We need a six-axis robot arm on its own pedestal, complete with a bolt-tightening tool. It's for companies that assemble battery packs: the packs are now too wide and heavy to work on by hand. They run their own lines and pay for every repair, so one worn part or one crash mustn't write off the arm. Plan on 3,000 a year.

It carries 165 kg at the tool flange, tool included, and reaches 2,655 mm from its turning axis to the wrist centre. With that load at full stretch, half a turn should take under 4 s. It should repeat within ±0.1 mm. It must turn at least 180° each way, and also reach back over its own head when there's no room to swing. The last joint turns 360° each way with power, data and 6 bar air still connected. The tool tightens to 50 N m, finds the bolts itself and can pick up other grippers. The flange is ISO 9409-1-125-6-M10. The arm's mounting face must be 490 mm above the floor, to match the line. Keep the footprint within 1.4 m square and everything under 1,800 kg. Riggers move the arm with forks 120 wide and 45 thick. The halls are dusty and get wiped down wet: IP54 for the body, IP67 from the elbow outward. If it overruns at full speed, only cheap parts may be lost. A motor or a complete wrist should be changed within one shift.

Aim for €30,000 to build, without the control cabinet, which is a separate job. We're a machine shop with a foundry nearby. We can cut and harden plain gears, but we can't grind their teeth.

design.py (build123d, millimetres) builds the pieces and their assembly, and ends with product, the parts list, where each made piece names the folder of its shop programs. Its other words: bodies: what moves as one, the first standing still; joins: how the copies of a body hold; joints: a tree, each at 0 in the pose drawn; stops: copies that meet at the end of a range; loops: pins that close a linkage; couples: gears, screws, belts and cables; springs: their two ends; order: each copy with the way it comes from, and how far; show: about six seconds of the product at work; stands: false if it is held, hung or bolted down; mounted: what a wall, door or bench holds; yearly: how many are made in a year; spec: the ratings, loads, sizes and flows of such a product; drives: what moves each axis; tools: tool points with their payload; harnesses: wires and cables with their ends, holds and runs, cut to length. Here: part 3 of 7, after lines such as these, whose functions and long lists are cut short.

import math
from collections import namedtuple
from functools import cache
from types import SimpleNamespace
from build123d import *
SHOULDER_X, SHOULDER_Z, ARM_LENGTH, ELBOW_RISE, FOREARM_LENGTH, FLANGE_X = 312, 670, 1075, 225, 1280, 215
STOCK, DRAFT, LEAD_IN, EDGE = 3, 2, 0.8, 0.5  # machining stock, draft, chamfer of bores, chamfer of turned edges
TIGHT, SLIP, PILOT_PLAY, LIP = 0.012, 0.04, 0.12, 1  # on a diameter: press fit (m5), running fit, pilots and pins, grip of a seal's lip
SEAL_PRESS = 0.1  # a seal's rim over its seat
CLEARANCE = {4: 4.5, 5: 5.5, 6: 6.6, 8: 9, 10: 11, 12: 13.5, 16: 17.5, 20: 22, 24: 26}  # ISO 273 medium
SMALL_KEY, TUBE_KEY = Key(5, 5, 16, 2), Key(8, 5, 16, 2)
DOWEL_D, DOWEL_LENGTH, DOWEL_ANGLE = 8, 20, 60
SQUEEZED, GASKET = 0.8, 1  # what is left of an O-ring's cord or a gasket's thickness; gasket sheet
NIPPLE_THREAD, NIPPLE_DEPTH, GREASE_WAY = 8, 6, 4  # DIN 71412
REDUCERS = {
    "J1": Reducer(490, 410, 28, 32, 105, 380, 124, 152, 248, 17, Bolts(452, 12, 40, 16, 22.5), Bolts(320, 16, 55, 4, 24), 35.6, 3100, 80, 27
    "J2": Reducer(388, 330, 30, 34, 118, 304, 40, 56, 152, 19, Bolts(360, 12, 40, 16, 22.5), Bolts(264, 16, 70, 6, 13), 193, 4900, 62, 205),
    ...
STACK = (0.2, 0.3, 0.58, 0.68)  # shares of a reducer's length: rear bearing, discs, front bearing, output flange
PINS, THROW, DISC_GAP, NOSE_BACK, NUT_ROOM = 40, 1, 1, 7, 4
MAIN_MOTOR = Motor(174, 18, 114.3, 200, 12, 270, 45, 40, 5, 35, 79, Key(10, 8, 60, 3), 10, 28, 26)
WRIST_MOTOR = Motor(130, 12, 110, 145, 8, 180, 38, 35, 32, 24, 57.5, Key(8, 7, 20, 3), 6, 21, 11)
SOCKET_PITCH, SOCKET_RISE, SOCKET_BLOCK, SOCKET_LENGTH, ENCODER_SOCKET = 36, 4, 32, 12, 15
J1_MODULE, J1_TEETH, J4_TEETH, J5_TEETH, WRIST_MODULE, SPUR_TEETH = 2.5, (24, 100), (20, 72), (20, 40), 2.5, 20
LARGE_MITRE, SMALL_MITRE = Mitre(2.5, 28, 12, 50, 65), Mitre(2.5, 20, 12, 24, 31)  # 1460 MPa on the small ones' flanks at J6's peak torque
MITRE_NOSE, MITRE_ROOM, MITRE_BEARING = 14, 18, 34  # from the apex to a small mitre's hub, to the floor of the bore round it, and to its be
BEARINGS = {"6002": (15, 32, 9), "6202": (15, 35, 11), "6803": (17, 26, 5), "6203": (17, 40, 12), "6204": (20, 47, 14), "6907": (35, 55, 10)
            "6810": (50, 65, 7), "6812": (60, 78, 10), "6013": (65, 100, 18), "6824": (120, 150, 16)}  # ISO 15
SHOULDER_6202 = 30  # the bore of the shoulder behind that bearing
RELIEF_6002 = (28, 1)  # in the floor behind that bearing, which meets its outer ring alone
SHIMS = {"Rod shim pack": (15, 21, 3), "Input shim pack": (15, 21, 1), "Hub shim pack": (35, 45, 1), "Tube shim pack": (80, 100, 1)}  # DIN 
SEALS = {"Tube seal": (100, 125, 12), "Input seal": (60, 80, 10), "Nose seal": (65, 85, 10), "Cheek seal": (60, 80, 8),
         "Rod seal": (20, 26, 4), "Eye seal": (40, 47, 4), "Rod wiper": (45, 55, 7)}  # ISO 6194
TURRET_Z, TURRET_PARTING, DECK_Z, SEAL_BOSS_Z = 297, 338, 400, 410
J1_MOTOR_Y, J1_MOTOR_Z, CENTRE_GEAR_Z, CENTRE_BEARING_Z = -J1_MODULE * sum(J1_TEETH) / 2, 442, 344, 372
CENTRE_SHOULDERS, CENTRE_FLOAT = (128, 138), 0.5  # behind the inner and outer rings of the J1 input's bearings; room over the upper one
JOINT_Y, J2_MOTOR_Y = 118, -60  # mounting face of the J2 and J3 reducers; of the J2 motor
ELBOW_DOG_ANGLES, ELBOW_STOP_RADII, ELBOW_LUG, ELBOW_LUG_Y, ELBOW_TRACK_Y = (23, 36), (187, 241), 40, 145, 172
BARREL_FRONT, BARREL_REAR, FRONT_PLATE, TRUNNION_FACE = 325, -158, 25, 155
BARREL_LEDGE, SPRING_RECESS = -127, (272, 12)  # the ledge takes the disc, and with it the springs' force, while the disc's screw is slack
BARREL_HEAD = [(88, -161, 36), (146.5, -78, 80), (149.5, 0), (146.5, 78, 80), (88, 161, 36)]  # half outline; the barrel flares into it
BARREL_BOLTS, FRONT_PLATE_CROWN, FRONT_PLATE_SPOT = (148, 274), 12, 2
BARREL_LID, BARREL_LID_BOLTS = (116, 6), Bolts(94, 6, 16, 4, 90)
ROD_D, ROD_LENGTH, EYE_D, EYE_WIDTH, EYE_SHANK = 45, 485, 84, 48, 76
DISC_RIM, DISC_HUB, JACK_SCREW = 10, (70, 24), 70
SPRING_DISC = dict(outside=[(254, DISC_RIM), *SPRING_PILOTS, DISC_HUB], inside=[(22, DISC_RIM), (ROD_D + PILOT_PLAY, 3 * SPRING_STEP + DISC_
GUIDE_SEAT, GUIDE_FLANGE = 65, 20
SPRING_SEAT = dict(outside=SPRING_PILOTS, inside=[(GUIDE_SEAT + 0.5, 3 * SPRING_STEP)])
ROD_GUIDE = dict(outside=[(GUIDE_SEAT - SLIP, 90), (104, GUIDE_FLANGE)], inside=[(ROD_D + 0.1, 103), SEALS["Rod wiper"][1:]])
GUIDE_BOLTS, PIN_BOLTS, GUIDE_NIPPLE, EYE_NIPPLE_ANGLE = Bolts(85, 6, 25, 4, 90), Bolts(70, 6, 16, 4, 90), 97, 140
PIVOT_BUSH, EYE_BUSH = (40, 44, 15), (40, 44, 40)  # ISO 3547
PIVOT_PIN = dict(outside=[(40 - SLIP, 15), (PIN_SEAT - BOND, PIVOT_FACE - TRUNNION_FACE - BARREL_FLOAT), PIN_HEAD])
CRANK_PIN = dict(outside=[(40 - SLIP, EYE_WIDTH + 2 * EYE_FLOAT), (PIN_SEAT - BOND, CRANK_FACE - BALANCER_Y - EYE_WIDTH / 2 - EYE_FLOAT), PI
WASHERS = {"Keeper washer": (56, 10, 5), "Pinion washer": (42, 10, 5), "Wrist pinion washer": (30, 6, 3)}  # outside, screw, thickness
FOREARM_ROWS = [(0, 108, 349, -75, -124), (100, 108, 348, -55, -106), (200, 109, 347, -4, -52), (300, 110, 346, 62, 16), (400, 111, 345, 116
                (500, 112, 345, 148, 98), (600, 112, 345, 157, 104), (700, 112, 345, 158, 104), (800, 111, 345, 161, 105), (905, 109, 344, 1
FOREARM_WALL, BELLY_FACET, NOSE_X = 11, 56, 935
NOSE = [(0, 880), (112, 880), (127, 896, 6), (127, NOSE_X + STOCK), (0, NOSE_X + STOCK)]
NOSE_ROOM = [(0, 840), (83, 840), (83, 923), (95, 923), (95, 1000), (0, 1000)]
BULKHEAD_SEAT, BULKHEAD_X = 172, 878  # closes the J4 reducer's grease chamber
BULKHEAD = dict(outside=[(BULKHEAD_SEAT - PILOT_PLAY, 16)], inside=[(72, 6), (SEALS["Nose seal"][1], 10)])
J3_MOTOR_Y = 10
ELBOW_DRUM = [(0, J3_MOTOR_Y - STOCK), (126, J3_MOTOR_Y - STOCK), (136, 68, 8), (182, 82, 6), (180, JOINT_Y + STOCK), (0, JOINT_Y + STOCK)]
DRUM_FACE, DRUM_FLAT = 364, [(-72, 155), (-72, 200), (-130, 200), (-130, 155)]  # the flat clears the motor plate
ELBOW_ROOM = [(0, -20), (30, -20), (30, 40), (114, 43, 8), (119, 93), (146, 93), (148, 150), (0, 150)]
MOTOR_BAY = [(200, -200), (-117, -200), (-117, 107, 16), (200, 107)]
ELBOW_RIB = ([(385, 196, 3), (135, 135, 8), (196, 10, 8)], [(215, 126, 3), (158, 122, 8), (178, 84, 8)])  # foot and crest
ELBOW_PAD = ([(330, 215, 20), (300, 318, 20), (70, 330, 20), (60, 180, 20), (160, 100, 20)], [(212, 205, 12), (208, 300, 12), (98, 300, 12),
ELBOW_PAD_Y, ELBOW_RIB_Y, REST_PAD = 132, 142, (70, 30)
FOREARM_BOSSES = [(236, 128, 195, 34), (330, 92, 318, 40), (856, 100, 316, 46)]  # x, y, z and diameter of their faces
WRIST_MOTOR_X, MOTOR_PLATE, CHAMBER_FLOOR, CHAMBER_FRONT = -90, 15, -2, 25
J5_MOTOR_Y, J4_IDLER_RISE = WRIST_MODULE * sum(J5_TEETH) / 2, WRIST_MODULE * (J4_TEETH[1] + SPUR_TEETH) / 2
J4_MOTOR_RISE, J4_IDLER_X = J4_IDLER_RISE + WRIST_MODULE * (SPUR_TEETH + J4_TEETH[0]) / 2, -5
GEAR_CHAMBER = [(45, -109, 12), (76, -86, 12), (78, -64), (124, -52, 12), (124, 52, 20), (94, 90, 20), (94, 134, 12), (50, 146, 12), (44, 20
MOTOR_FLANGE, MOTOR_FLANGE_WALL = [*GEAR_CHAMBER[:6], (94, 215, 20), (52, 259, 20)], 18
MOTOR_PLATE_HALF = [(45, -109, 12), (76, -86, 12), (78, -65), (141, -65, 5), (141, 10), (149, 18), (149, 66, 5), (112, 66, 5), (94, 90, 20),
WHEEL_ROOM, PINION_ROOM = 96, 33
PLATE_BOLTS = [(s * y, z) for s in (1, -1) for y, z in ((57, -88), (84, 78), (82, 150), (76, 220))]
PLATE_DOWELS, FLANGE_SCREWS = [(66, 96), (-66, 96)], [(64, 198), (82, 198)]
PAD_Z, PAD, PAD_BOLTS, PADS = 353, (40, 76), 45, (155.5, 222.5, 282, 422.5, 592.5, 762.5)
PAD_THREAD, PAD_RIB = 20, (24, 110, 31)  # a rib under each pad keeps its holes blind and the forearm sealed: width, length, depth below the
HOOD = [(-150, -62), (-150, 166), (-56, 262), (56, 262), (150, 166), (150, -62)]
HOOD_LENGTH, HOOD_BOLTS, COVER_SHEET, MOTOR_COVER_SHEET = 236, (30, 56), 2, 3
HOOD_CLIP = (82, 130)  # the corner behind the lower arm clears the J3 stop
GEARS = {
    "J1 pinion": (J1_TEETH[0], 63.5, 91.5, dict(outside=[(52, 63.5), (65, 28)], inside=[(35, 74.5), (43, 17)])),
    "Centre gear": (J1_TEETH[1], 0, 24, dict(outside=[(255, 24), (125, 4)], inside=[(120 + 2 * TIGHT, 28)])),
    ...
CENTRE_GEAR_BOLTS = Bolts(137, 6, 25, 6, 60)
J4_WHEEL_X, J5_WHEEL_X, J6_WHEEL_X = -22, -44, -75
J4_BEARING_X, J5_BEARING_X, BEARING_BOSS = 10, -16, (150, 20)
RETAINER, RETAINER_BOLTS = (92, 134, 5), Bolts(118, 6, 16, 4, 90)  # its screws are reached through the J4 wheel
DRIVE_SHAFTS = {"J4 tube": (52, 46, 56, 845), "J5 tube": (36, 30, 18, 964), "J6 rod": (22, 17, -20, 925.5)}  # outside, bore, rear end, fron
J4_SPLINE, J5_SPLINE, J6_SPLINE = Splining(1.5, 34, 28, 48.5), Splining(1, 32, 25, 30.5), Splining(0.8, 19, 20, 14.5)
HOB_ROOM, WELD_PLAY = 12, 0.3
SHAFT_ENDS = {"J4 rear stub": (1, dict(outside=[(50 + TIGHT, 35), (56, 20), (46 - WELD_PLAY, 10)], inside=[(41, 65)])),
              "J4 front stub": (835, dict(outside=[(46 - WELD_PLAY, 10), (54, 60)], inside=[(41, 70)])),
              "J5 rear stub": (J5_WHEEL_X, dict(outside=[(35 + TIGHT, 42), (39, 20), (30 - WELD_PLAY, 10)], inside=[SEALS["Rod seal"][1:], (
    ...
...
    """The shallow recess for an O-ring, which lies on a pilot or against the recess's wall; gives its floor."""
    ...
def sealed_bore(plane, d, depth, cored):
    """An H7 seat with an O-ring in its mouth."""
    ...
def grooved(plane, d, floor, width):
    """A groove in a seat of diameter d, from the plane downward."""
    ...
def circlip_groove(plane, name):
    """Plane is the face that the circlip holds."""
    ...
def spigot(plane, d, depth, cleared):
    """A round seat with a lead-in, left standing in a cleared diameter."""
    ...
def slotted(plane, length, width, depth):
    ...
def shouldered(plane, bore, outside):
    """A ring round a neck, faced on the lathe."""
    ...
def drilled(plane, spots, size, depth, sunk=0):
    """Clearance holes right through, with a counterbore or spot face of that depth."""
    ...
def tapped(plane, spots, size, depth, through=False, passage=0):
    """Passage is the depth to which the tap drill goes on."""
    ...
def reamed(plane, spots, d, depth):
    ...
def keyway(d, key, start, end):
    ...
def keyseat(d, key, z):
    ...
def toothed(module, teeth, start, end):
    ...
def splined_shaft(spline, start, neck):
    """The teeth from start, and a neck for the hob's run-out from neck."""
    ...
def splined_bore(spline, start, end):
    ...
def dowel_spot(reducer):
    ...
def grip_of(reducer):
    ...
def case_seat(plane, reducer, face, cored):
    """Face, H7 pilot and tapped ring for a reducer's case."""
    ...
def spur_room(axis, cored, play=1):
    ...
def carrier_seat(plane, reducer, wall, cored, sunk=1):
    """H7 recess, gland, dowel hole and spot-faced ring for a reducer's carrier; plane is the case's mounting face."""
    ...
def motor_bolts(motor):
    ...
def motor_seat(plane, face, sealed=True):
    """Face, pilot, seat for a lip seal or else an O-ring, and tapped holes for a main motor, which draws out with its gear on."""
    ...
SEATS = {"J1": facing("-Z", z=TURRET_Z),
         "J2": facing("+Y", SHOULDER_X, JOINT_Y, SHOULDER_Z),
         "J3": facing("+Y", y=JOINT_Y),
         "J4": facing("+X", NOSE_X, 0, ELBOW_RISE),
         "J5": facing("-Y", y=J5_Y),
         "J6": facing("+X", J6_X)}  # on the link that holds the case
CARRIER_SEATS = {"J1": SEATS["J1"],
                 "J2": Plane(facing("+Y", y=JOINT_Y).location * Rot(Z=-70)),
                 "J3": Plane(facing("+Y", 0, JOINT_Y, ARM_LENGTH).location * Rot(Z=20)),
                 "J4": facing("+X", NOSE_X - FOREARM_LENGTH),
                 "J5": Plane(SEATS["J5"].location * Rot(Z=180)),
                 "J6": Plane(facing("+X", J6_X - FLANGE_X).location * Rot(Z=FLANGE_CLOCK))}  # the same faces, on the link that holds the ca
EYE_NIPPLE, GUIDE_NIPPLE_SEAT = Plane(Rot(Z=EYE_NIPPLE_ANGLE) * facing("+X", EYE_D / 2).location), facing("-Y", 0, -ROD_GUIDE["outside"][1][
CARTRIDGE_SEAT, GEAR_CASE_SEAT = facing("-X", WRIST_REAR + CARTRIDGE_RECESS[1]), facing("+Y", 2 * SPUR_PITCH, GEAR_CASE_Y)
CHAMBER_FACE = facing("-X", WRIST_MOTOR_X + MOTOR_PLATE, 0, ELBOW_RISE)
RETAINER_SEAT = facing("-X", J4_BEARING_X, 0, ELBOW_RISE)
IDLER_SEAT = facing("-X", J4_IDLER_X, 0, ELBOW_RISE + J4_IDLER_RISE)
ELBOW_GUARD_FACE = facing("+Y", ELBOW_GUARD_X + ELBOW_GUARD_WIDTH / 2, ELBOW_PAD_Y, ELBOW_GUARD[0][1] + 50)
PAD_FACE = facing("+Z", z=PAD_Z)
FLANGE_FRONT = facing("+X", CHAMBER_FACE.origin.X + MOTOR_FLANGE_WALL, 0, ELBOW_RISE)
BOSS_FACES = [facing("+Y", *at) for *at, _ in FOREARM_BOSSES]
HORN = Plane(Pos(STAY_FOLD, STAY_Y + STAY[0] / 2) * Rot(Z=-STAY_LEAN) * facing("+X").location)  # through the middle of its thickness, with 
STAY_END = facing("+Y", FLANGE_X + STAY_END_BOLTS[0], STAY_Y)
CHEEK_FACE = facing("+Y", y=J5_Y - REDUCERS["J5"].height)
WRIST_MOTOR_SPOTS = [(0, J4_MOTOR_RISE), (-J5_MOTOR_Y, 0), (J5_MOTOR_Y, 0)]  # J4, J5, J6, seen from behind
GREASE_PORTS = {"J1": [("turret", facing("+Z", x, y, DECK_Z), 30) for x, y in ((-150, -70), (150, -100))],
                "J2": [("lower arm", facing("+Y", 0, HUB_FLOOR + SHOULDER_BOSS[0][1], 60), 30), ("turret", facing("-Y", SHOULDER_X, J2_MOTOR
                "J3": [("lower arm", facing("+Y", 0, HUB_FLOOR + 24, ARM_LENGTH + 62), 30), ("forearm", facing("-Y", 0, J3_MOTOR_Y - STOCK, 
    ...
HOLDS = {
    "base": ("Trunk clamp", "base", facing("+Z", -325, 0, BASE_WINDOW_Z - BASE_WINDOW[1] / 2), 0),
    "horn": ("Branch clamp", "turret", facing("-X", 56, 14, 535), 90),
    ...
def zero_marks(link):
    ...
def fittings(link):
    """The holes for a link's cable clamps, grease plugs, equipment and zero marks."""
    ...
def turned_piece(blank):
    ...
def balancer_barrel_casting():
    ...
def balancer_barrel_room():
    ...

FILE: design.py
def make_balancer_barrel():
    casting, room = balancer_barrel_casting(), balancer_barrel_room()
    front, rear = facing("+X", BARREL_FRONT), facing("-X", BARREL_REAR)
    with BuildPart() as part:
        add(casting)
        add(room, mode=Mode.SUBTRACT)
        faced(front, 370, 270)
        tapped(front, corners(*BARREL_BOLTS), 16, 30)
        faced(rear, 136, 60)
        tapped(rear, circle_of(BARREL_LID_BOLTS), BARREL_LID_BOLTS.size, 12)
        for way, side in (("+Y", 1), ("-Y", -1)):
            faced(facing(way, y=side * TRUNNION_FACE), 92)
            bored(facing(way, y=side * TRUNNION_FACE), *PIVOT_BUSH[1:])
            relieved(facing(way, y=side * (TRUNNION_FACE - PIVOT_BUSH[2])), PIVOT_BUSH[0] - 4, 6)
    return finished(part)


@cache
def front_plate_casting():
    with BuildPart() as part:
        pad(Plane.XY.offset(-STOCK), both_sides(BARREL_HEAD), FRONT_PLATE + STOCK, 1.5, crown=FRONT_PLATE_CROWN)
        pad(Plane.XY.offset(FRONT_PLATE), ROD_GUIDE["outside"][1][0] + 4, STOCK, DRAFT)
    return part.part


def make_balancer_front_plate():
    casting, top = front_plate_casting(), Plane.XY.offset(FRONT_PLATE)
    with BuildPart() as part:
        add(casting)
        faced(facing("-Z"), 370)
        relieved(facing("-Z"), *SPRING_RECESS)
        faced(top, ROD_GUIDE["outside"][1][0] + 8)
        bored(top, GUIDE_SEAT, FRONT_PLATE - SPRING_RECESS[1] + 0.5)
        drilled(top, corners(*BARREL_BOLTS), 16, FRONT_PLATE, sunk=FRONT_PLATE_SPOT)
        tapped(top, circle_of(GUIDE_BOLTS), GUIDE_BOLTS.size, FRONT_PLATE - SPRING_RECESS[1], through=True)
    return finished(part)


def make_balancer_lid():
    d, thickness = BARREL_LID
    with BuildPart() as part:
        plate(d, thickness)
        drilled(Plane.XY.offset(thickness), circle_of(BARREL_LID_BOLTS), BARREL_LID_BOLTS.size, thickness)
    return finished(part)


def length_of(blank):
    return sum(length for _, length in blank["outside"])


def flanged(blank, bolts):
    turned(**blank)
    drilled(Plane.XY.offset(length_of(blank)), circle_of(bolts), bolts.size, blank["outside"][-1][1], sunk=bolts.size)


def nipple_hole(plane, passage):
    tapped(plane, CENTRE, NIPPLE_THREAD, NIPPLE_DEPTH + 2, passage=passage)


def make_rod_guide():
    with BuildPart() as part:
        flanged(ROD_GUIDE, GUIDE_BOLTS)
        grooved(Plane.XY.offset(GUIDE_NIPPLE + GREASE_WAY / 2), ROD_D, ROD_D + GREASE_WAY, GREASE_WAY)
        nipple_hole(GUIDE_NIPPLE_SEAT, 32)
    return finished(part)


def make_pivot_pin():
    with BuildPart() as part:
        flanged(PIVOT_PIN, PIN_BOLTS)
        nipple_hole(Plane.XY.offset(length_of(PIVOT_PIN)), length_of(PIVOT_PIN) - PIVOT_BUSH[2] / 2)
        drilled(facing("+Y", 0, PIVOT_BUSH[0] / 2 + EDGE, PIVOT_BUSH[2] / 2), CENTRE, GREASE_WAY, PIVOT_BUSH[0] + 2 * EDGE)
    return finished(part)


def make_crank_pin():
    with BuildPart() as part:
        flanged(CRANK_PIN, PIN_BOLTS)
        tapped(facing("-Z"), CENTRE, 10, 19)
    return finished(part)


def make_balancer_rod():
    with BuildPart() as part:
        pad(Plane.XY, ROD_D, ROD_LENGTH)
        tapped(facing("-Z"), CENTRE, 20, JACK_SCREW - DISC_RIM)
        tapped(Plane.XY.offset(ROD_LENGTH), CENTRE, 20, 35)
    return finished(part)


def make_spring_disc():
    return turned_piece(SPRING_DISC)


def make_spring_seat():
    return turned_piece(SPRING_SEAT)


@cache
def rod_eye_casting():
    r = EYE_D / 2
    with BuildPart() as part:
        for way in ("+Z", "-Z"):
            pad(facing(way), EYE_D, EYE_WIDTH / 2 + STOCK, DRAFT)
        spun(facing("-X"), [(0, r - 12), (22, r - 12), (22, EYE_SHANK + 2), (0, EYE_SHANK + STOCK)])
    return part.part


def make_rod_eye():
    casting = rod_eye_casting()
    with BuildPart() as part:
        add(casting)
        faced(facing("+Z", z=EYE_WIDTH / 2), EYE_D + 4)
        faced(facing("-Z", z=-EYE_WIDTH / 2), EYE_D + 4)
        faced(facing("-X", -EYE_SHANK), 52)
        for way, side in (("+Z", 1), ("-Z", -1)):
            bored(facing(way, z=side * EYE_WIDTH / 2), *SEALS["Eye seal"][1:])
        bored(facing("+Z", z=EYE_WIDTH / 2), EYE_BUSH[1], EYE_WIDTH - 2)
        tapped(facing("-X", -EYE_SHANK), CENTRE, 20, 35)
        nipple_hole(EYE_NIPPLE, 22)
    return finished(part)


def washer(name):
    d, size, thickness = WASHERS[name]
    with BuildPart() as part:
        plate(d, thickness)
        drilled(Plane.XY.offset(thickness), CENTRE, size, thickness)
    return finished(part)


def make_keeper_washer():
    return washer("Keeper washer")


def make_pinion_washer():
    return washer("Pinion washer")


def make_wrist_pinion_washer():
    return washer("Wrist pinion washer")


# ================================================================ forearm
def forearm_section(x, half, top, crease, belly, wall=0):
    """Round back, flat flanks and a faceted belly."""
    half, top, crease, belly = half - wall, top - wall, crease + wall / 2, belly + wall
    keel = half - BELLY_FACET + wall / 2
    with BuildSketch(facing("+X", x)) as sketch:
        with BuildLine():
            ThreePointArc((half, top - half), (0, top), (-half, top - half))
            FilletPolyline((-half, top - half), (-half, crease), (-keel, belly + 3), (0, belly), radius=22 - wall)
            FilletPolyline((0, belly), (keel, belly + 3), (half, crease), (half, top - half), radius=22 - wall)
        make_face()
    return sketch.sketch


@cache
def forearm_casting():
    back = facing("+X", WRIST_MOTOR_X + MOTOR_PLATE - STOCK, 0, ELBOW_RISE)
    with BuildPart() as part:
        loft([forearm_section(*row) for row in FOREARM_ROWS])
        spun(facing("+X", z=ELBOW_RISE), NOSE)
        pad(facing("+Y", y=J3_MOTOR_Y - STOCK - 130), MOTOR_BAY, 130, DRAFT, mode=Mode.SUBTRACT)
        spun(facing("+Y"), ELBOW_DRUM)
        pad(facing("-Y", y=JOINT_Y + 2 * STOCK), DRUM_FLAT, 60, mode=Mode.SUBTRACT)
        pad(back, both_sides(GEAR_CHAMBER), CHAMBER_FRONT - back.origin.X, crown=10)
        pad(back, both_sides(MOTOR_FLANGE), MOTOR_FLANGE_WALL + STOCK)
        for (foot, crest), low, high in ((ELBOW_RIB, 100, ELBOW_RIB_Y), (ELBOW_PAD, 50, ELBOW_PAD_Y)):
            loft([outline(facing("-Y", y=low), foot), outline(facing("-Y", y=high), crest)])
        dog = [(*polar(r, angle), 3) for angle, radii in zip(ELBOW_DOG_ANGLES, (ELBOW_STOP_RADII, ELBOW_STOP_RADII[::-1])) for r in radii]
        pad(facing("-Y", y=ELBOW_TRACK_Y - STOCK), dog, ELBOW_TRACK_Y - STOCK - 104, -DRAFT)
        for *at, d in FOREARM_BOSSES:
            pad(facing("-Y", *at), d, 70, -DRAFT)
        pad(PAD_FACE.offset(-18), corners(*PAD, 14), 18 + STOCK, spots=[(x, 0) for x in PADS])
        pad(facing("-Z", 0, 102, -171), corners(*REST_PAD, 4), 12)  # rests on the machine's table
        pad(HOLDS["crown"][2].offset(-12), 34, 12, 5, crown=3)
    return part.part


@cache
def forearm_room():
    with BuildPart() as part:
        loft([forearm_section(*row, FOREARM_WALL) for row in FOREARM_ROWS])
        pad(facing("+X", CHAMBER_FRONT), corners(400, 900), 875 - CHAMBER_FRONT, mode=Mode.INTERSECT)
        pad(facing("-Y", y=150), [(-200, -200), (130, -200), (130, 122, 28), (-200, 122)], 300, mode=Mode.SUBTRACT)
        pad(facing("+Y", y=76), 374, 60, mode=Mode.SUBTRACT)
        pad(PAD_FACE.offset(-PAD_RIB[2]), corners(*PAD_RIB[:2]), PAD_RIB[2], rim=4, spots=[(x, 0) for x in PADS], mode=Mode.SUBTRACT)
        for d, rise in ((BEARING_BOSS[0], 0), (40, J4_IDLER_RISE)):
            pad(facing("+X", CHAMBER_FRONT, 0, ELBOW_RISE + rise), d, BEARING_BOSS[1], mode=Mode.SUBTRACT)
        spun(facing("+X", z=ELBOW_RISE), NOSE_ROOM)
        pad(facing("+X", -20, 0, ELBOW_RISE), 90, 80)
        with BuildSketch(facing("-X", CHAMBER_FLOOR, 0, ELBOW_RISE)):
            Circle(WHEEL_ROOM)
            with Locations(*WRIST_MOTOR_SPOTS):
                Circle(PINION_ROOM)
            Rectangle(2 * PINION_ROOM, J4_MOTOR_RISE, align=(Align.CENTER, Align.MIN))
        extrude(amount=120)
        pad(IDLER_SEAT.offset(J4_IDLER_X - CHAMBER_FLOOR), 28, CHAMBER_FLOOR - J4_IDLER_X + STOCK, 5, mode=Mode.SUBTRACT)
        spun(facing("+Y"), ELBOW_ROOM)
    return part.part

def make_forearm():
    casting, room = forearm_casting(), forearm_room()
    with BuildPart() as part:
        add(casting)
        add(room, mode=Mode.SUBTRACT)
        case_seat(SEATS["J3"], REDUCERS["J3"], DRUM_FACE, 236)
        spur_room("J3", 228, play=4)
        pad(SEATS["J3"], DRUM_FACE, 3 * STOCK, mode=Mode.SUBTRACT)  # the same cut skims the gear chamber's corner
        motor_seat(facing("-Y", y=J3_MOTOR_Y), corners(182, 182, 12))
        case_seat(SEATS["J4"], REDUCERS["J4"], 270, 160)
        pilot_floor = SEATS["J4"].offset(-REDUCERS["J4"].spigot - 1)
        bored(pilot_floor, BULKHEAD_SEAT, pilot_floor.origin.X - BULKHEAD_X, 160)
        faced(CHAMBER_FACE, both_sides([(48, -112, 11), (77, -88, 11), (79, -66), (130, -56, 11), (130, 266, 11)]))
        relieved(facing("-X", CHAMBER_FLOOR, 0, ELBOW_RISE), RETAINER[1] + 2, J4_BEARING_X - CHAMBER_FLOOR, 88)
        bearing_seat(RETAINER_SEAT, "6013", cored=88)
        tapped(RETAINER_SEAT, circle_of(RETAINER_BOLTS), RETAINER_BOLTS.size, 14)
        faced(IDLER_SEAT, 34)
        reamed(IDLER_SEAT, CENTRE, *IDLER_HOLE)
        tapped(IDLER_SEAT, CENTRE, 8, 36)
        tapped(CHAMBER_FACE, PLATE_BOLTS, 8, MOTOR_FLANGE_WALL + 4)
        reamed(CHAMBER_FACE, PLATE_DOWELS, DOWEL_D, DOWEL_LENGTH / 2 + 1)
        faced(PAD_FACE, corners(PAD[0] + 6, PAD[1] + 6, 11), spots=[(x, 0) for x in PADS])
        tapped(PAD_FACE, [(x, v) for x in PADS for _, v in pair(PAD_BOLTS, True)], 10, PAD_THREAD)
        tapped(ELBOW_GUARD_FACE, pair(ELBOW_GUARD_BOLTS), 6, 13)
        tapped(FLANGE_FRONT, FLANGE_SCREWS, 6, 10)
        for face in BOSS_FACES:
            tapped(face, CENTRE, 10, 18)
        fittings("forearm")
    return finished(part)


def make_nose_bulkhead():
    return turned_piece(BULKHEAD)


def make_bearing_retainer():
    bore, outside, thickness = RETAINER
    with BuildPart() as part:
        plate(outside, thickness)
        window(bore, thickness)
        drilled(Plane.XY.offset(thickness), circle_of(RETAINER_BOLTS), RETAINER_BOLTS.size, thickness)
    return finished(part)


def make_motor_plate():
    top, seal = Plane.XY.offset(MOTOR_PLATE), SEALS["Input seal"]
    with BuildPart() as part:
        plate(both_sides(MOTOR_PLATE_HALF), MOTOR_PLATE)
        for u, v in WRIST_MOTOR_SPOTS:
            bored(facing("+Z", u, v, MOTOR_PLATE), WRIST_MOTOR.pilot, 5)
            bored(facing("+Z", u, v, MOTOR_PLATE - 5), seal[1], MOTOR_PLATE - 4)
        tapped(top, [(u + du, v + dv) for u, v in WRIST_MOTOR_SPOTS for du, dv in motor_bolts(WRIST_MOTOR)], WRIST_MOTOR.screw, MOTOR_PLATE, through=True)
        drilled(top, PLATE_BOLTS, 8, MOTOR_PLATE)
        reamed(facing("-Z"), [(u, -v) for u, v in PLATE_DOWELS], DOWEL_D, DOWEL_LENGTH / 2 + 0.5)  # blind, so the pins are captive
        bearing_seat(facing("-Z"), "6002", BEARINGS["6002"][2] + EDGE)  # the J6 rod floats between this floor and the spindle's shoulder
        relieved(facing("-Z", z=BEARINGS["6002"][2] + EDGE), *RELIEF_6002)
        for way, side in (("+X", 1), ("-X", -1)):
            tapped(facing(way, side * (HOOD[-1][0] - COVER_SHEET / 2), 0, MOTOR_PLATE / 2), [(side * v, 0) for v in HOOD_BOLTS], 5, 12)
    return finished(part)


def make_motor_hood():
    with BuildPart() as part:
        folded(HOOD, COVER_SHEET, HOOD_LENGTH)
        pad(facing("+X", HOOD[0][0] - COVER_SHEET, HOOD[0][1]), [(0, 0), (HOOD_CLIP[0], 0), (0, HOOD_CLIP[1])], 2 * COVER_SHEET, mode=Mode.SUBTRACT)
        for way, side in (("+X", 1), ("-X", -1)):
            drilled(facing(way, side * (HOOD[-1][0] + COVER_SHEET / 2), 0, MOTOR_PLATE / 2), [(side * v, 0) for v in HOOD_BOLTS], 5, COVER_SHEET)
    return finished(part)


def make_motor_hood_back():
    with BuildPart() as part:
        plate([(*point, 4) for point in HOOD], COVER_SHEET)
    return finished(part)


def make_elbow_guard():
    y, z = ELBOW_GUARD[0]
    with BuildPart() as part:
        folded(ELBOW_GUARD, COVER_SHEET, ELBOW_GUARD_WIDTH)
        drilled(facing("+X", y + COVER_SHEET / 2, z + 50, ELBOW_GUARD_WIDTH / 2), pair(ELBOW_GUARD_BOLTS, True), 6, COVER_SHEET)
    return finished(part)


# ================================================================ gears and shafts
def gear(name, key=None):
    teeth, start, end, blank = GEARS[name]
    turned(**blank)
    toothed(WRIST_MODULE, teeth, start, end)
    if key:
        keyway(min(d for d, _ in blank["inside"]), key, 0, length_of(blank))


def make_j1_pinion():
    with BuildPart() as part:
        gear("J1 pinion", MAIN_MOTOR.key)
    return finished(part)


def make_centre_gear():
    width = GEARS["Centre gear"][2]
    with BuildPart() as part:
        gear("Centre gear")
        drilled(Plane.XY.offset(width), circle_of(CENTRE_GEAR_BOLTS), CENTRE_GEAR_BOLTS.size, width, sunk=8)
    return finished(part)


def make_wrist_pinion():
    with BuildPart() as part:
        gear("Wrist pinion", WRIST_MOTOR.key)
    return finished(part)


def make_j4_pinion():
    with BuildPart() as part:
        gear("J4 pinion", WRIST_MOTOR.key)
    return finished(part)


def make_j4_wheel():
    with BuildPart() as part:
        gear("J4 wheel", TUBE_KEY)
        circlip_groove(facing("-Z", z=J5_BEARING_X - J4_WHEEL_X), "Wheel circlip")
        circlip_groove(Plane.XY.offset(J4_BEARING_X + BEARINGS["6013"][2] - J4_WHEEL_X), "Hub circlip")
        drilled(facing("-Z"), circle_of(RETAINER_BOLTS), 16, GEARS["J4 wheel"][2])
    return finished(part)


def make_j5_wheel():
    with BuildPart() as part:
        gear("J5 wheel", TUBE_KEY)
    return finished(part)


def make_j6_wheel():
    with BuildPart() as part:
        gear("J6 wheel", SMALL_KEY)
    return finished(part)


def make_wrist_spur():
    with BuildPart() as part:
        gear("Wrist spur", SMALL_KEY)
    return finished(part)


def make_wrist_idler():
    with BuildPart() as part:
        gear("Wrist idler")
    return finished(part)


def drive_shaft(name):
    d, bore, rear, front = DRIVE_SHAFTS[name]
    with BuildPart() as part:
        spun(Plane.XY, ring(bore, d, rear, front))
    return finished(part)


def make_j4_tube():
    return drive_shaft("J4 tube")


def make_j5_tube():
    return drive_shaft("J5 tube")


def make_j6_rod():
    return drive_shaft("J6 rod")


def shaft_end(name):
    rear, blank = SHAFT_ENDS[name]
    turned(**blank)
    if name in SHAFT_KEYS:
        d, key, middle = SHAFT_KEYS[name]
        keyseat(d, key, middle - rear)
    return length_of(blank)


def make_j4_rear_stub():
    with BuildPart() as part:
        shaft_end("J4 rear stub")
    return finished(part)


def make_j5_rear_stub():
    with BuildPart() as part:
        shaft_end("J5 rear stub")
    return finished(part)


def make_j6_rear_stub():
    with BuildPart() as part:
        shaft_end("J6 rear stub")
    return finished(part)


def make_j4_front_stub():
    with BuildPart() as part:
        start = shaft_end("J4 front stub") - J4_SPLINE.length
        splined_shaft(J4_SPLINE, start, start - HOB_ROOM)
    return finished(part)


def make_j5_sleeve():
    with BuildPart() as part:
        splined_bore(J5_SPLINE, 0, shaft_end("J5 sleeve"))
    return finished(part)


def make_j6_sleeve():
    with BuildPart() as part:
        splined_bore(J6_SPLINE, 0, shaft_end("J6 sleeve"))
    return finished(part)


def make_j5_quill():
    with BuildPart() as part:
        shaft_end("J5 quill")
        splined_shaft(J5_SPLINE, 0, J5_SPLINE.length)
        circlip_groove(facing("-Z", z=FOREARM_LENGTH - LARGE_MITRE.back - length_of(CARTRIDGE) - SHAFT_ENDS["J5 quill"][0]), "Quill circlip")
    return finished(part)


def make_j6_spindle():
    nose = SHAFT_ENDS["J6 spindle"][1]["outside"][0][1]
    with BuildPart() as part:
        shaft_end("J6 spindle")
        splined_shaft(J6_SPLINE, nose, nose + J6_SPLINE.length)
    return finished(part)


def make_bearing_cartridge():
    with BuildPart() as part:
        flanged(CARTRIDGE, CARTRIDGE_BOLTS)
    return finished(part)


def make_cross_shaft():
    with BuildPart() as part:
        turned(**CROSS_SHAFT)
        for y in CROSS_KEYS:
            keyseat(BEARINGS["6202"][0], SMALL_KEY, y - CROSS_SHAFT_Y)
    return finished(part)


def make_seal_sleeve():
    return turned_piece(SEAL_SLEEVE)


def make_idler_pin():
    """Its head keeps the idler on. In the forearm a screw backs the press fit, in the gear case the cover."""
    with BuildPart() as part:
        turned(**IDLER_PIN)
        drilled(Plane.XY.offset(length_of(IDLER_PIN)), CENTRE, 8, length_of(IDLER_PIN))
    return finished(part)


# ================================================================ wrist
def cross_shaft_seat(x, mouth):
    """The two bearings lie between a shoulder and a circlip, which takes the mitre's thrust."""
    bearing_seat(facing("+Y", x, mouth), "6202", mouth - MITRE_BEARING)
    relieved(facing("+Y", x, MITRE_BEARING), SHOULDER_6202, 7)
    circlip_groove(facing("+Y", x, SPUR_Y), "Cross shaft circlip")


@cache
def wrist_body_casting():
    with BuildPart() as part:
        spun(facing("+X"), WRIST_NECK)
        spun(facing("+Y"), KNUCKLE)
    return part.part


@cache
def wrist_body_room():
    with BuildPart() as part:
        spun(facing("+X"), WRIST_NECK_ROOM)
        spun(facing("+Y"), KNUCKLE_ROOM)
    return part.part


def make_wrist_body():
    casting, room = wrist_body_casting(), wrist_body_room()
    rear, trunnion = facing("-X", WRIST_REAR), facing("+Y", y=TRUNNION_END)
    with BuildPart() as part:
        add(casting)
        add(room, mode=Mode.SUBTRACT)
        faced(facing("-X", WRIST_NECK[0][1] + STOCK), 260, 196)
        carrier_seat(CARRIER_SEATS["J4"], REDUCERS["J4"], WRIST_FLANGE - 1, 72, sunk=0)
        shouldered(facing("+X", WRIST_SCREW_FACE), *WRIST_SCREW_RING)  # left bare under the screws' heads
        relieved(rear, *CARTRIDGE_RECESS, 72)
        bored(CARTRIDGE_SEAT, SHIMS["Tube shim pack"][0], CARTRIDGE["outside"][1][1] + 2, 72)
        tapped(CARTRIDGE_SEAT, circle_of(CARTRIDGE_BOLTS), CARTRIDGE_BOLTS.size, 14)
        case_seat(SEATS["J5"], REDUCERS["J5"], 214, 126)
        spur_room("J5", 78)
        faced(trunnion, 72)
        spigot(trunnion, BEARINGS["6812"][0] + 2 * TIGHT, TRUNNION_LENGTH, 102)
        cross_shaft_seat(0, TRUNNION_END)
        fittings("wrist")
    return finished(part)


@cache
def tilt_housing_casting():
    with BuildPart() as part:
        spun(facing("+X"), TILT_CONE)
        pad(facing("+Y", 86, GEAR_CASE_Y + STOCK), corners(100, 200), 50, mode=Mode.SUBTRACT)
        for way, side in (("+Z", 1), ("-Z", -1)):
            pad(facing(way), [(x, side * y, *rest) for x, y, *rest in CHEEK_BRIDGE], 48, DRAFT)
        pad(facing("+Y", y=-140), 180, 32, mode=Mode.SUBTRACT)
        spun(facing("+Y"), CHEEK)
        pad(CHEEK_FACE.offset(STOCK), [(-x, z) for x, z in CHEEK_PAD], -2 * STOCK)
        spun(facing("+Y", 2 * SPUR_PITCH), TILT_BOSS)
        pad(facing("-Y", y=GEAR_CASE_Y + STOCK), TILT_PAD, 27)
    return part.part


@cache
def tilt_housing_room():
    with BuildPart() as part:
        spun(facing("+X"), TILT_ROOM)
        pad(facing("+Y", 2 * SPUR_PITCH, -23.5), 47, 124)
    return part.part


def make_tilt_housing():
    casting, room = tilt_housing_casting(), tilt_housing_room()
    side = facing("+Y", y=GEAR_CASE_Y)
    with BuildPart() as part:
        add(casting)
        add(room, mode=Mode.SUBTRACT)
        case_seat(SEATS["J6"], REDUCERS["J6"], 220, 92)
        spur_room("J6", 44)
        relieved(facing("+X", 2 * SPUR_PITCH + SMALL_MITRE.back + 1), GEAR_POCKET, SMALL_MITRE.back + 1 - MITRE_ROOM, 44)
        faced(CHEEK_FACE, [(-min(1.07 * x, x + 1), 1.09 * z if abs(z) > 30 else z, 10) for x, z in CHEEK_PAD])
        sealed_bore(CHEEK_FACE, CHEEK_PILOT, 6, 0)
        reamed(CHEEK_FACE, [(u, -v) for u, v in dowel_spot(REDUCERS["J5"])], DOWEL_D, DOWEL_LENGTH / 2 + 1)
        drilled(CARRIER_SEATS["J5"].offset(J5_Y - CHEEK_Y), groups_of(REDUCERS["J5"].out_bolts), REDUCERS["J5"].out_bolts.size, CHEEK_FACE.origin.Y - CHEEK_Y, sunk=1)
        faced(side, [(-135.5, -86, 11), (-60, -86, 11), (-60, 86, 11), (-135.5, 86, 11)])
        sealed_bore(GEAR_CASE_SEAT, GEAR_CASE_SPIGOT, GEAR_CASE_Y - MITRE_ROOM, 44)
        tapped(side, [(-x, z) for x, z in GEAR_CASE_BOLTS], 8, 15)
        fittings("tilt")
    return finished(part)


@cache
def gear_case_casting():
    top = facing("-Y", y=GEAR_CASE_TOP + STOCK)
    with BuildPart() as part:
        pad(top, GEAR_CASE, GEAR_CASE_TOP - GEAR_CASE_Y + 2 * STOCK, 1)
        pad(facing("-Y", 2 * SPUR_PITCH, GEAR_CASE_Y), GEAR_CASE_SPIGOT + 7, GEAR_CASE_Y - SMALL_MITRE.back + STOCK, DRAFT)
        pad(top, corners(2 * SPUR_PITCH + GEAR_POCKET - 5, GEAR_POCKET - 5, 26), GEAR_CASE_TOP - GEAR_CASE_FLOOR, DRAFT, spots=[(SPUR_PITCH, 0)], mode=Mode.SUBTRACT)
    return part.part


def make_gear_case():
    casting = gear_case_casting()
    top, joint, boss = facing("+Y", y=GEAR_CASE_TOP), facing("-Y", y=GEAR_CASE_Y), facing("-Y", 2 * SPUR_PITCH, SMALL_MITRE.back)
    with BuildPart() as part:
        add(casting)
        faced(top, corners(210, 140, 12), spots=[(-37, 0)])
        slotted(facing("+Y", SPUR_PITCH, GEAR_CASE_TOP), 2 * SPUR_PITCH + GEAR_POCKET, GEAR_POCKET, GEAR_CASE_TOP - GEAR_CASE_FLOOR)
        cross_shaft_seat(2 * SPUR_PITCH, GEAR_CASE_FLOOR)
        reamed(facing("+Y", SPUR_PITCH, GEAR_CASE_FLOOR), CENTRE, *IDLER_HOLE)
        drilled(top, [(-x, z) for x, z in GEAR_CASE_BOLTS], 8, GEAR_CASE_TOP - GEAR_CASE_Y + STOCK, sunk=20)
        tapped(top, [(-x, z) for x, z in WRIST_COVER_BOLTS], 5, 13)
        tapped(top, [(-x, z) for x, z in STAY_BOLTS], 8, 14)
        faced(boss, 68)
        spigot(boss, GEAR_CASE_SPIGOT - SLIP, GEAR_CASE_Y - SMALL_MITRE.back, 136)
        faced(joint, corners(146, 140, 11), spots=[(-2, 0)])
        bearing_seat(joint, "6812", 20)
        bored(joint, SEALS["Cheek seal"][1], 10, BEARINGS["6812"][1])
        relieved(joint.offset(-20), 68, 3)
        faced(GREASE_PORTS["J6"][0][1], 21)
        fittings("gear case")
    return finished(part)


def make_wrist_cover():
    with BuildPart() as part:
        plate(GEAR_CASE, WRIST_COVER)
        drilled(Plane.XY.offset(WRIST_COVER), WRIST_COVER_BOLTS, 5, WRIST_COVER)
        drilled(Plane.XY.offset(WRIST_COVER), STAY_BOLTS, 8, WRIST_COVER)
    return finished(part)


def make_wrist_cover_gasket():
    with BuildPart() as part:
        plate(GEAR_CASE, GASKET)
        window(corners(2 * SPUR_PITCH + GEAR_POCKET, GEAR_POCKET, GEAR_POCKET / 2 - 1), GASKET, [(SPUR_PITCH, 0)])
        drilled(Plane.XY.offset(GASKET), WRIST_COVER_BOLTS, 5, GASKET)
        drilled(Plane.XY.offset(GASKET), STAY_BOLTS, 8, GASKET)
    return finished(part)


TOOL_SPOTS = [polar(TOOL_BOLTS.circle / 2, k * TOOL_BOLTS.step) for k in range(TOOL_BOLTS.count)]
TOOL_DOWEL = [polar(TOOL_BOLTS.circle / 2, 90)]  # ISO 9409-1: midway between two screws


def make_tool_flange():
    reducer, length = REDUCERS["J6"], length_of(TOOL_FLANGE)
    face = Plane.XY.offset(length)
    with BuildPart() as part:
        turned(**TOOL_FLANGE)
        bored(face, *FLANGE_RECESS)
        bored(facing("-Z"), reducer.carrier, FLANGE_PILOT)
        gland(facing("-Z", z=FLANGE_PILOT), reducer.o_ring, on_pilot=False)
        drilled(Plane(face.location * Rot(Z=FLANGE_CLOCK)), groups_of(reducer.out_bolts), reducer.out_bolts.size, length - FLANGE_PILOT, sunk=10)
        tapped(face, TOOL_SPOTS, TOOL_BOLTS.size, length - FLANGE_PILOT, through=True)
        reamed(face, TOOL_DOWEL, 10, 11)
        reamed(Plane(facing("-Z", z=FLANGE_PILOT).location * Rot(Z=-FLANGE_CLOCK)), [(u, -v) for u, v in dowel_spot(reducer)], DOWEL_D, DOWEL_LENGTH / 2 + 1)
        zero_marks("tool flange")
    return finished(part)


def make_centring_ring():
    return turned_piece(CENTRING_RING)


def make_swivel_stay():
    thickness, width = STAY
    horn, under = Plane(Pos(0, 0, width / 2) * HORN.location), facing("-Y", 0, STAY_Y, width / 2)
    tip, fold = horn.from_local_coords((STAY_HORN, 0)), horn.origin
    with BuildPart() as part:
        folded([(tip.X, tip.Y), (fold.X, fold.Y), (FLANGE_X + SWIVEL_RING[1] - SWIVEL_BLOCK[0] - 2, fold.Y)], thickness, width)
        for side in (1, -1):
            corner = [(STAY_HORN - u, side * (width / 2 - v)) for u, v in ((0, 0), (HORN_CLIP[0], 0), (0, HORN_CLIP[1]))]
            pad(horn.offset(-thickness), corner, 2 * thickness, mode=Mode.SUBTRACT)
        drilled(under, STAY_BOLTS + [(STAY_END.origin.X, z) for _, z in pair(STAY_END_BOLTS[1], True)], 8, thickness)
        drilled(under, WRIST_COVER_BOLTS, 10, thickness)  # round the heads of the cover's screws
        drilled(under, [(GREASE_PORTS["J6"][1][1].origin.X, 0)], 20, thickness)  # over the grease outlet
        tapped(-horn.offset(-thickness / 2), [(u, -v) for u, v in STAY_CLAMPS], CLAMP_STUD[0], thickness, through=True)
    return finished(part)


# ================================================================ tool
CASE_Y, CASE_END = CASE_START + CASE_LENGTH / 2, CASE_START + CASE_LENGTH
FRAME_SPOTS = [(y - CASE_LENGTH / 2, z) for y in RAIL_BOLTS for _, z in pair(TOOL_HEIGHT - RAIL, True)]
RAIL_SPOTS = [(CASE_Y + u, v) for u, v in FRAME_SPOTS]
TERMINAL_SPOTS = [(CASE_Y + u, v) for u, v in corners(*TERMINAL_BOLTS)]
CHANGER_SPOTS = [polar(CHANGER_BOLTS.circle / 2, k * CHANGER_BOLTS.step) for k in range(CHANGER_BOLTS.count)]
HOLDER_SPOTS = [(SPINDLE_Y + u, HOLDER_Z + HOLDER[2] / 2) for u, _ in pair(56)]
GUARD_HOLES = [(-HOSE_GUARD_AT[1] - v, HOSE_GUARD_AT[0] - CHANGER_BODY + 5) for _, v in HOSE_GUARD_BOLTS]  # in the signal module's front
MODULE_SEATS = {name: Plane(Rot(Z=angle) * facing("+X", CHANGER_BODY - 5, 0, CHANGER_FACE - MODULE_LENGTH / 2).location) for name, (angle, *_) in MODULES.items()}  # on the changer


def make_tool_plate():
    top, half = Plane.XY.offset(TOOL_PLATE), TOOL_HEIGHT / 2
    with BuildPart() as part:
        plate([(CASE_END, -half), (CASE_END, half), (-70, half, 60), (TOOL_RIGHT, -20, 30), (TOOL_RIGHT, -half, 5)], TOOL_PLATE)
        window(FLANGE_RECESS[0] - 6, TOOL_PLATE)
        bored(facing("-Z"), FLANGE_RECESS[0], TOOL_PLATE + 0.5, FLANGE_RECESS[0] - 6)
        drilled(top, TOOL_SPOTS + circle_of(SWIVEL_BOLTS), TOOL_BOLTS.size, TOOL_PLATE)
        reamed(top, TOOL_DOWEL, 10, TOOL_PLATE + 1)
        drilled(top, HOLDER_SPOTS + TERMINAL_SPOTS, 8, TOOL_PLATE)
        tapped(top, RAIL_SPOTS, 6, TOOL_PLATE, through=True)
    return finished(part)


def make_changer_riser():
    with BuildPart() as part:
        turned(**RISER)
        tapped(facing("-Z"), TOOL_SPOTS, TOOL_BOLTS.size, 20)
        tapped(Plane.XY.offset(length_of(RISER)), CHANGER_SPOTS, CHANGER_BOLTS.size, 20)
    return finished(part)


def rail(sockets):
    with BuildPart() as part:
        pad(Plane.XY, corners(CASE_LENGTH, RAIL), CASE_DEPTH, spots=[(CASE_LENGTH / 2, 0)])
        drilled(Plane.XY.offset(CASE_DEPTH), [(y, 0) for y in RAIL_BOLTS], 6, CASE_DEPTH)
        drilled(facing("-Y", 0, -RAIL / 2, CASE_DEPTH / 2), [(y, 0) for y in sockets], 16, RAIL)
        for way, x in (("-X", 0), ("+X", CASE_LENGTH)):
            tapped(facing(way, x, 0, CASE_DEPTH / 2), CENTRE, 5, 6)
    return finished(part)


def make_top_rail():
    return rail(TERMINAL_SOCKETS)


def make_bottom_rail():
    return rail(BOTTOM_SOCKETS)


def case_end(back):
    """Back is how far it reaches behind the rails."""
    front = CASE_DEPTH / 2 + PANE + FRAME
    with BuildPart() as part:
        plate([(u, v, 2) for u, v in ((TOOL_HEIGHT / 2, front), (-TOOL_HEIGHT / 2, front), (-TOOL_HEIGHT / 2, -CASE_DEPTH / 2 - back), (TOOL_HEIGHT / 2, -CASE_DEPTH / 2 - back))], END_CAP)
        drilled(Plane.XY.offset(END_CAP), pair(TOOL_HEIGHT - RAIL), 5, END_CAP)
    return finished(part)


def make_outer_case_end():
    return case_end(TOOL_PLATE)


def make_inner_case_end():
    return case_end(0)


def make_window_pane():
    with BuildPart() as part:
        plate(corners(CASE_LENGTH, TOOL_HEIGHT, 3), PANE)
        drilled(Plane.XY.offset(PANE), FRAME_SPOTS, 6, PANE)
    return finished(part)


def make_window_frame():
    with BuildPart() as part:
        plate(corners(CASE_LENGTH, TOOL_HEIGHT, 3), FRAME)
        for start, end in WINDOWS:
            window(corners(end - start, WINDOW_HEIGHT, 4), FRAME, [((start + end - CASE_LENGTH) / 2, 0)])
        drilled(Plane.XY.offset(FRAME), FRAME_SPOTS, 6, FRAME)
    return finished(part)


def make_spindle_holder():
    depth, width, height = HOLDER
    back = TOOL_PLATE - SPINDLE_X
    with BuildPart() as part:
        pad(Plane.XY, corners(depth, width), height, spots=[(back + depth / 2, 0)])
        bored(Plane.XY.offset(height), 46, height + 1)
        tapped(Plane.XY.offset(height), pair(SPINDLE_BOLTS, True), 6, 13)
        tapped(facing("-X", back, 0, height / 2), pair(56), 8, 18)
        tapped(facing("+X", back + depth, 0, height / 2), pair(32), 6, 14)
    return finished(part)


def make_hose_guard():
    width, length, thickness = HOSE_GUARD
    with BuildPart() as part:
        plate(corners(width, length, 5), thickness)
        drilled(Plane.XY.offset(thickness), HOSE_GUARD_BOLTS, 4, thickness)
    return finished(part)


def make_camera_strap():
    width, length, thickness = CAMERA_STRAP
    with BuildPart() as part:
        plate(corners(width, length, 5), thickness)
        drilled(Plane.XY.offset(thickness), corners(32, length - 28), 6, thickness)
    return finished(part)


# ================================================================ bought units
def levels(reducer):
    return [round(share * (reducer.spigot + reducer.height)) - reducer.spigot for share in STACK]


def case_bore(reducer):
    return round(reducer.carrier + 0.4 * (reducer.pilot - reducer.carrier))


def crank_spots(reducer):
    return [polar(reducer.cranks / 2, angle) for angle in (60, 180, 300)]


def pillar_spots(reducer):
    return [polar(0.32 * reducer.carrier, angle) for angle in (0, 120, 240)]


def thread_depth(reducer):
    return reducer.height - levels(reducer)[3] - 2


def input_bearings(reducer):
    return -reducer.spigot, reducer.height - NUT_ROOM - BEARINGS[reducer.input_bearing][2]


def make_reducer_case(reducer):
    _, low, high, _ = levels(reducer)
    bore, pilot, nose = case_bore(reducer), (reducer.pilot - PILOT_PLAY) / 2, reducer.height - NOSE_BACK
    with BuildPart() as part:
        spun(Plane.XY, [(bore / 2, -reducer.spigot), (pilot - 1, -reducer.spigot), (pilot, 1 - reducer.spigot), (pilot, 0), (reducer.d / 2, 0),
                        (reducer.d / 2, reducer.flange), (pilot, reducer.flange), (pilot, nose), (bore / 2, nose)])
        pad(Plane.XY.offset(low), round(bore / 36), high - low, spots=[polar(bore / 2, (k + 0.5) * 360 / PINS) for k in range(PINS)])
        drilled(Plane.XY.offset(reducer.flange), circle_of(reducer.case_bolts), reducer.case_bolts.size, reducer.flange, sunk=reducer.flange - grip_of(reducer))
    return finished(part)

def make_reducer_carrier(reducer):
    rear, low, high, front = levels(reducer)
    r, seat, bore = (reducer.carrier - PILOT_PLAY) / 2, round(0.44 * reducer.carrier), reducer.bore / 2
    with BuildPart() as part:
        spun(Plane.XY, [(bore, -reducer.spigot), (r, -reducer.spigot), (r, rear - SLIP), (seat, rear - SLIP), (seat, low), (bore, low)])
        pad(Plane.XY.offset(low), round(0.16 * reducer.carrier), high - low, spots=pillar_spots(reducer))
        spun(Plane.XY, [(bore, high), (seat, high), (seat, front + SLIP), (r, front + SLIP), (r, reducer.height - 1), (r - 1, reducer.height), (bore, reducer.height)])
        if reducer is REDUCERS["J5"]:
            spun(Plane.XY, ring(reducer.bore, CHEEK_PILOT - SLIP, reducer.height, reducer.height + 4))
        if reducer is REDUCERS["J1"]:  # the seat of the bearing on which the input gear stands
            _, outside, width = BEARINGS["6824"]
            for d, depth in ((outside, width), (CENTRE_SHOULDERS[1], width + 2)):
                pad(Plane.XY.offset(-reducer.spigot), d, depth, mode=Mode.SUBTRACT)
        if reducer.input_bearing:
            _, outside, width = BEARINGS[reducer.input_bearing]
            for z, length in zip(input_bearings(reducer), (width, width + 2 * NUT_ROOM)):
                pad(Plane.XY.offset(z), outside, length, mode=Mode.SUBTRACT)
        pad(Plane.XY.offset(-reducer.spigot), round(0.08 * reducer.carrier), front + reducer.spigot, spots=crank_spots(reducer), mode=Mode.SUBTRACT)
        pad(Plane.XY.offset(reducer.height), reducer.out_bolts.size, -thread_depth(reducer), spots=groups_of(reducer.out_bolts), mode=Mode.SUBTRACT)
        pad(Plane.XY.offset(reducer.height), DOWEL_D, -DOWEL_LENGTH / 2, spots=dowel_spot(reducer), mode=Mode.SUBTRACT)
    return finished(part)


def make_cycloid_disc(reducer):
    """One lobe fewer than the ring has pins; the lobes stand just clear of the pins"""
    _, low, high, _ = levels(reducer)
    bore, width = case_bore(reducer), (high - low - DISC_GAP) / 2
    mean = (bore - round(bore / 36)) / 2 - 2 * THROW - 0.3
    with BuildPart() as part:
        with BuildSketch():
            add(Face(Wire([Edge.make_three_point_arc(*[polar(mean + THROW * (-1) ** k * (j == 1), (k + j / 2) * 180 / (PINS - 1)) for j in range(3)]) for k in range(2 * (PINS - 1))])))
            Circle(reducer.bore / 2 + 2 * THROW, mode=Mode.SUBTRACT)
            with Locations(*crank_spots(reducer)):
                Circle(round(0.13 * reducer.carrier) / 2, mode=Mode.SUBTRACT)
            with Locations(*pillar_spots(reducer)):
                Circle(round(0.16 * reducer.carrier) / 2 + 2 * THROW, mode=Mode.SUBTRACT)
        extrude(amount=width)
    return finished(part)


def make_crankshaft(reducer):
    """Spur wheel, shaft and two eccentrics, half a turn apart."""
    _, low, high, front = levels(reducer)
    with BuildPart() as part:
        pad(Plane.XY.offset(-reducer.spigot - 1), reducer.cranks - reducer.sun - 0.6, -reducer.spur)
        pad(Plane.XY.offset(-reducer.spigot - 1), round(0.08 * reducer.carrier), front + reducer.spigot + 1)
        for side in (1, -1):
            pad(Plane.XY.offset((low + high) / 2), round(0.13 * reducer.carrier), side * (high - low) / 2, spots=[(side * THROW, 0)])
    return finished(part)


def make_main_bearing(reducer):
    rear, low, high, front = levels(reducer)
    with BuildPart() as part:
        spun(Plane.XY, ring(2 * round(0.44 * reducer.carrier) + SLIP, case_bore(reducer), 0, min(low - rear, front - high)))
    return finished(part)


def make_seal(bore, outside, width):
    """A radial lip seal, open toward +z."""
    r, wall, outside = bore / 2, (outside - bore) / 8, outside + SEAL_PRESS
    with BuildPart() as part:
        spun(Plane.XY, [(r + wall, 0), (outside / 2, 0), (outside / 2, width), (outside / 2 - wall, width), (outside / 2 - wall, width / 4),
                        (r + 1.8 * wall, width / 4), (r + wall, 0.9 * width), (r, 0.9 * width), (r - LIP / 2, 0.75 * width), (r, 0.6 * width)])
    return finished(part)


def make_output_seal(reducer):
    return make_seal(reducer.carrier, case_bore(reducer), 6)


def sun_of(reducer):
    return -reducer.spigot - 1 - reducer.spur, -reducer.spigot - 1


def make_j1_input():
    """It runs in a bearing on either side of its gears: a collar stands on the lower one, and the centre gear's hub backs the upper one."""
    reducer, (d, _, width) = REDUCERS["J1"], BEARINGS["6824"]
    shoulder, top = TURRET_Z - CENTRE_GEAR_Z, TURRET_Z - CENTRE_BEARING_Z - width
    with BuildPart() as part:
        spun(Plane.XY, ring(106, reducer.sun, shoulder, sun_of(reducer)[1]))
        spun(Plane.XY, ring(106, CENTRE_SHOULDERS[0], sun_of(reducer)[1], -reducer.spigot))
        spun(Plane.XY, ring(106, d + TIGHT, top, width - reducer.spigot))
        pad(Plane.XY.offset(shoulder), CENTRE_GEAR_BOLTS.size, 13, spots=circle_of(CENTRE_GEAR_BOLTS), mode=Mode.SUBTRACT)
    return finished(part)


def make_motor_input(reducer, motor_y):
    """The long input gear that sits on a main motor's shaft."""
    start, end = motor_y - JOINT_Y + MAIN_MOTOR.collar_length, motor_y - JOINT_Y + MAIN_MOTOR.shaft_length + 0.5
    top = max(sun_of(reducer)[1], end + 8)
    with BuildPart() as part:
        spun(Plane.XY, ring(CLEARANCE[10], SEALS["Input seal"][0], start, sun_of(reducer)[0] - 1))
        spun(Plane.XY, ring(CLEARANCE[10], reducer.sun, start, sun_of(reducer)[1]))
        spun(Plane.XY, ring(CLEARANCE[10], reducer.bore - 1, end, top))
        pad(Plane.XY.offset(start), MAIN_MOTOR.shaft, end - start, mode=Mode.SUBTRACT)
        pad(Plane.XY.offset(end + 8), 24, 100, mode=Mode.SUBTRACT)
        keyway(MAIN_MOTOR.shaft, MAIN_MOTOR.key, start, end - 2)
    return finished(part)


def input_shaft(reducer, bore=0):
    """A wrist reducer's input gear, with its shaft in the carrier's two bearings between a collar and a lock nut."""
    d, end = BEARINGS[reducer.input_bearing][0], reducer.height - 1
    spun(Plane.XY, ring(bore, reducer.sun, *sun_of(reducer)))
    spun(Plane.XY, ring(bore, d, sun_of(reducer)[1], end))
    for span in ((sun_of(reducer)[1], -reducer.spigot - SLIP), (reducer.height - NUT_ROOM + SLIP, end)):
        spun(Plane.XY, ring(bore, d + 4, *span))


def make_input_bearing(reducer):
    bore, outside, width = BEARINGS[reducer.input_bearing]
    return make_ring(bore + SLIP, outside, width)


def make_j4_input():
    reducer, (rear, stub) = REDUCERS["J4"], SHAFT_ENDS["J4 front stub"]
    floor = rear + length_of(stub) + 1 - NOSE_X
    mouth = floor - J4_SPLINE.length - 4
    with BuildPart() as part:
        input_shaft(reducer, 44)
        spun(Plane.XY, ring(44, SEALS["Nose seal"][0], mouth, sun_of(reducer)[0]))
        bored(facing("-Z", z=mouth), J4_SPLINE.bore, floor - mouth)
        splined_bore(J4_SPLINE, mouth, floor)
    return finished(part)


def input_key(axis):
    return sun_of(REDUCERS[axis])[0] - 1 - INPUT_STUBS[axis][1] / 2


def make_shaft_input(axis):
    """An input gear with a keyseated stub for a mitre gear."""
    reducer, (d, length, key) = REDUCERS[axis], INPUT_STUBS[axis]
    shoulder = Plane.XY.offset(sun_of(reducer)[0] - 1)
    with BuildPart() as part:
        input_shaft(reducer)
        pad(shoulder, reducer.sun, 1)
        pad(shoulder, d, -length)
        keyseat(d, key, input_key(axis))
    return finished(part)


def motor_stations(motor):
    """Depths behind the flange: front bearing's inner face, rear bearing's inner face, brake chamber."""
    return -0.1 * motor.length, -0.7 * motor.length, -0.75 * motor.length


def sockets(motor):
    """The mouths of the power socket and of the encoder socket."""
    if motor is MAIN_MOTOR:
        return [facing("+X", motor.square / 2 + 24, 0, z - motor.length) for z in (24 + SOCKET_PITCH, 24)]
    return [facing("+Z", motor.square / 2 + SOCKET_RISE + motor.socket / 2, v, SOCKET_BLOCK + SOCKET_LENGTH - motor.length) for _, v in pair(SOCKET_PITCH, True)]
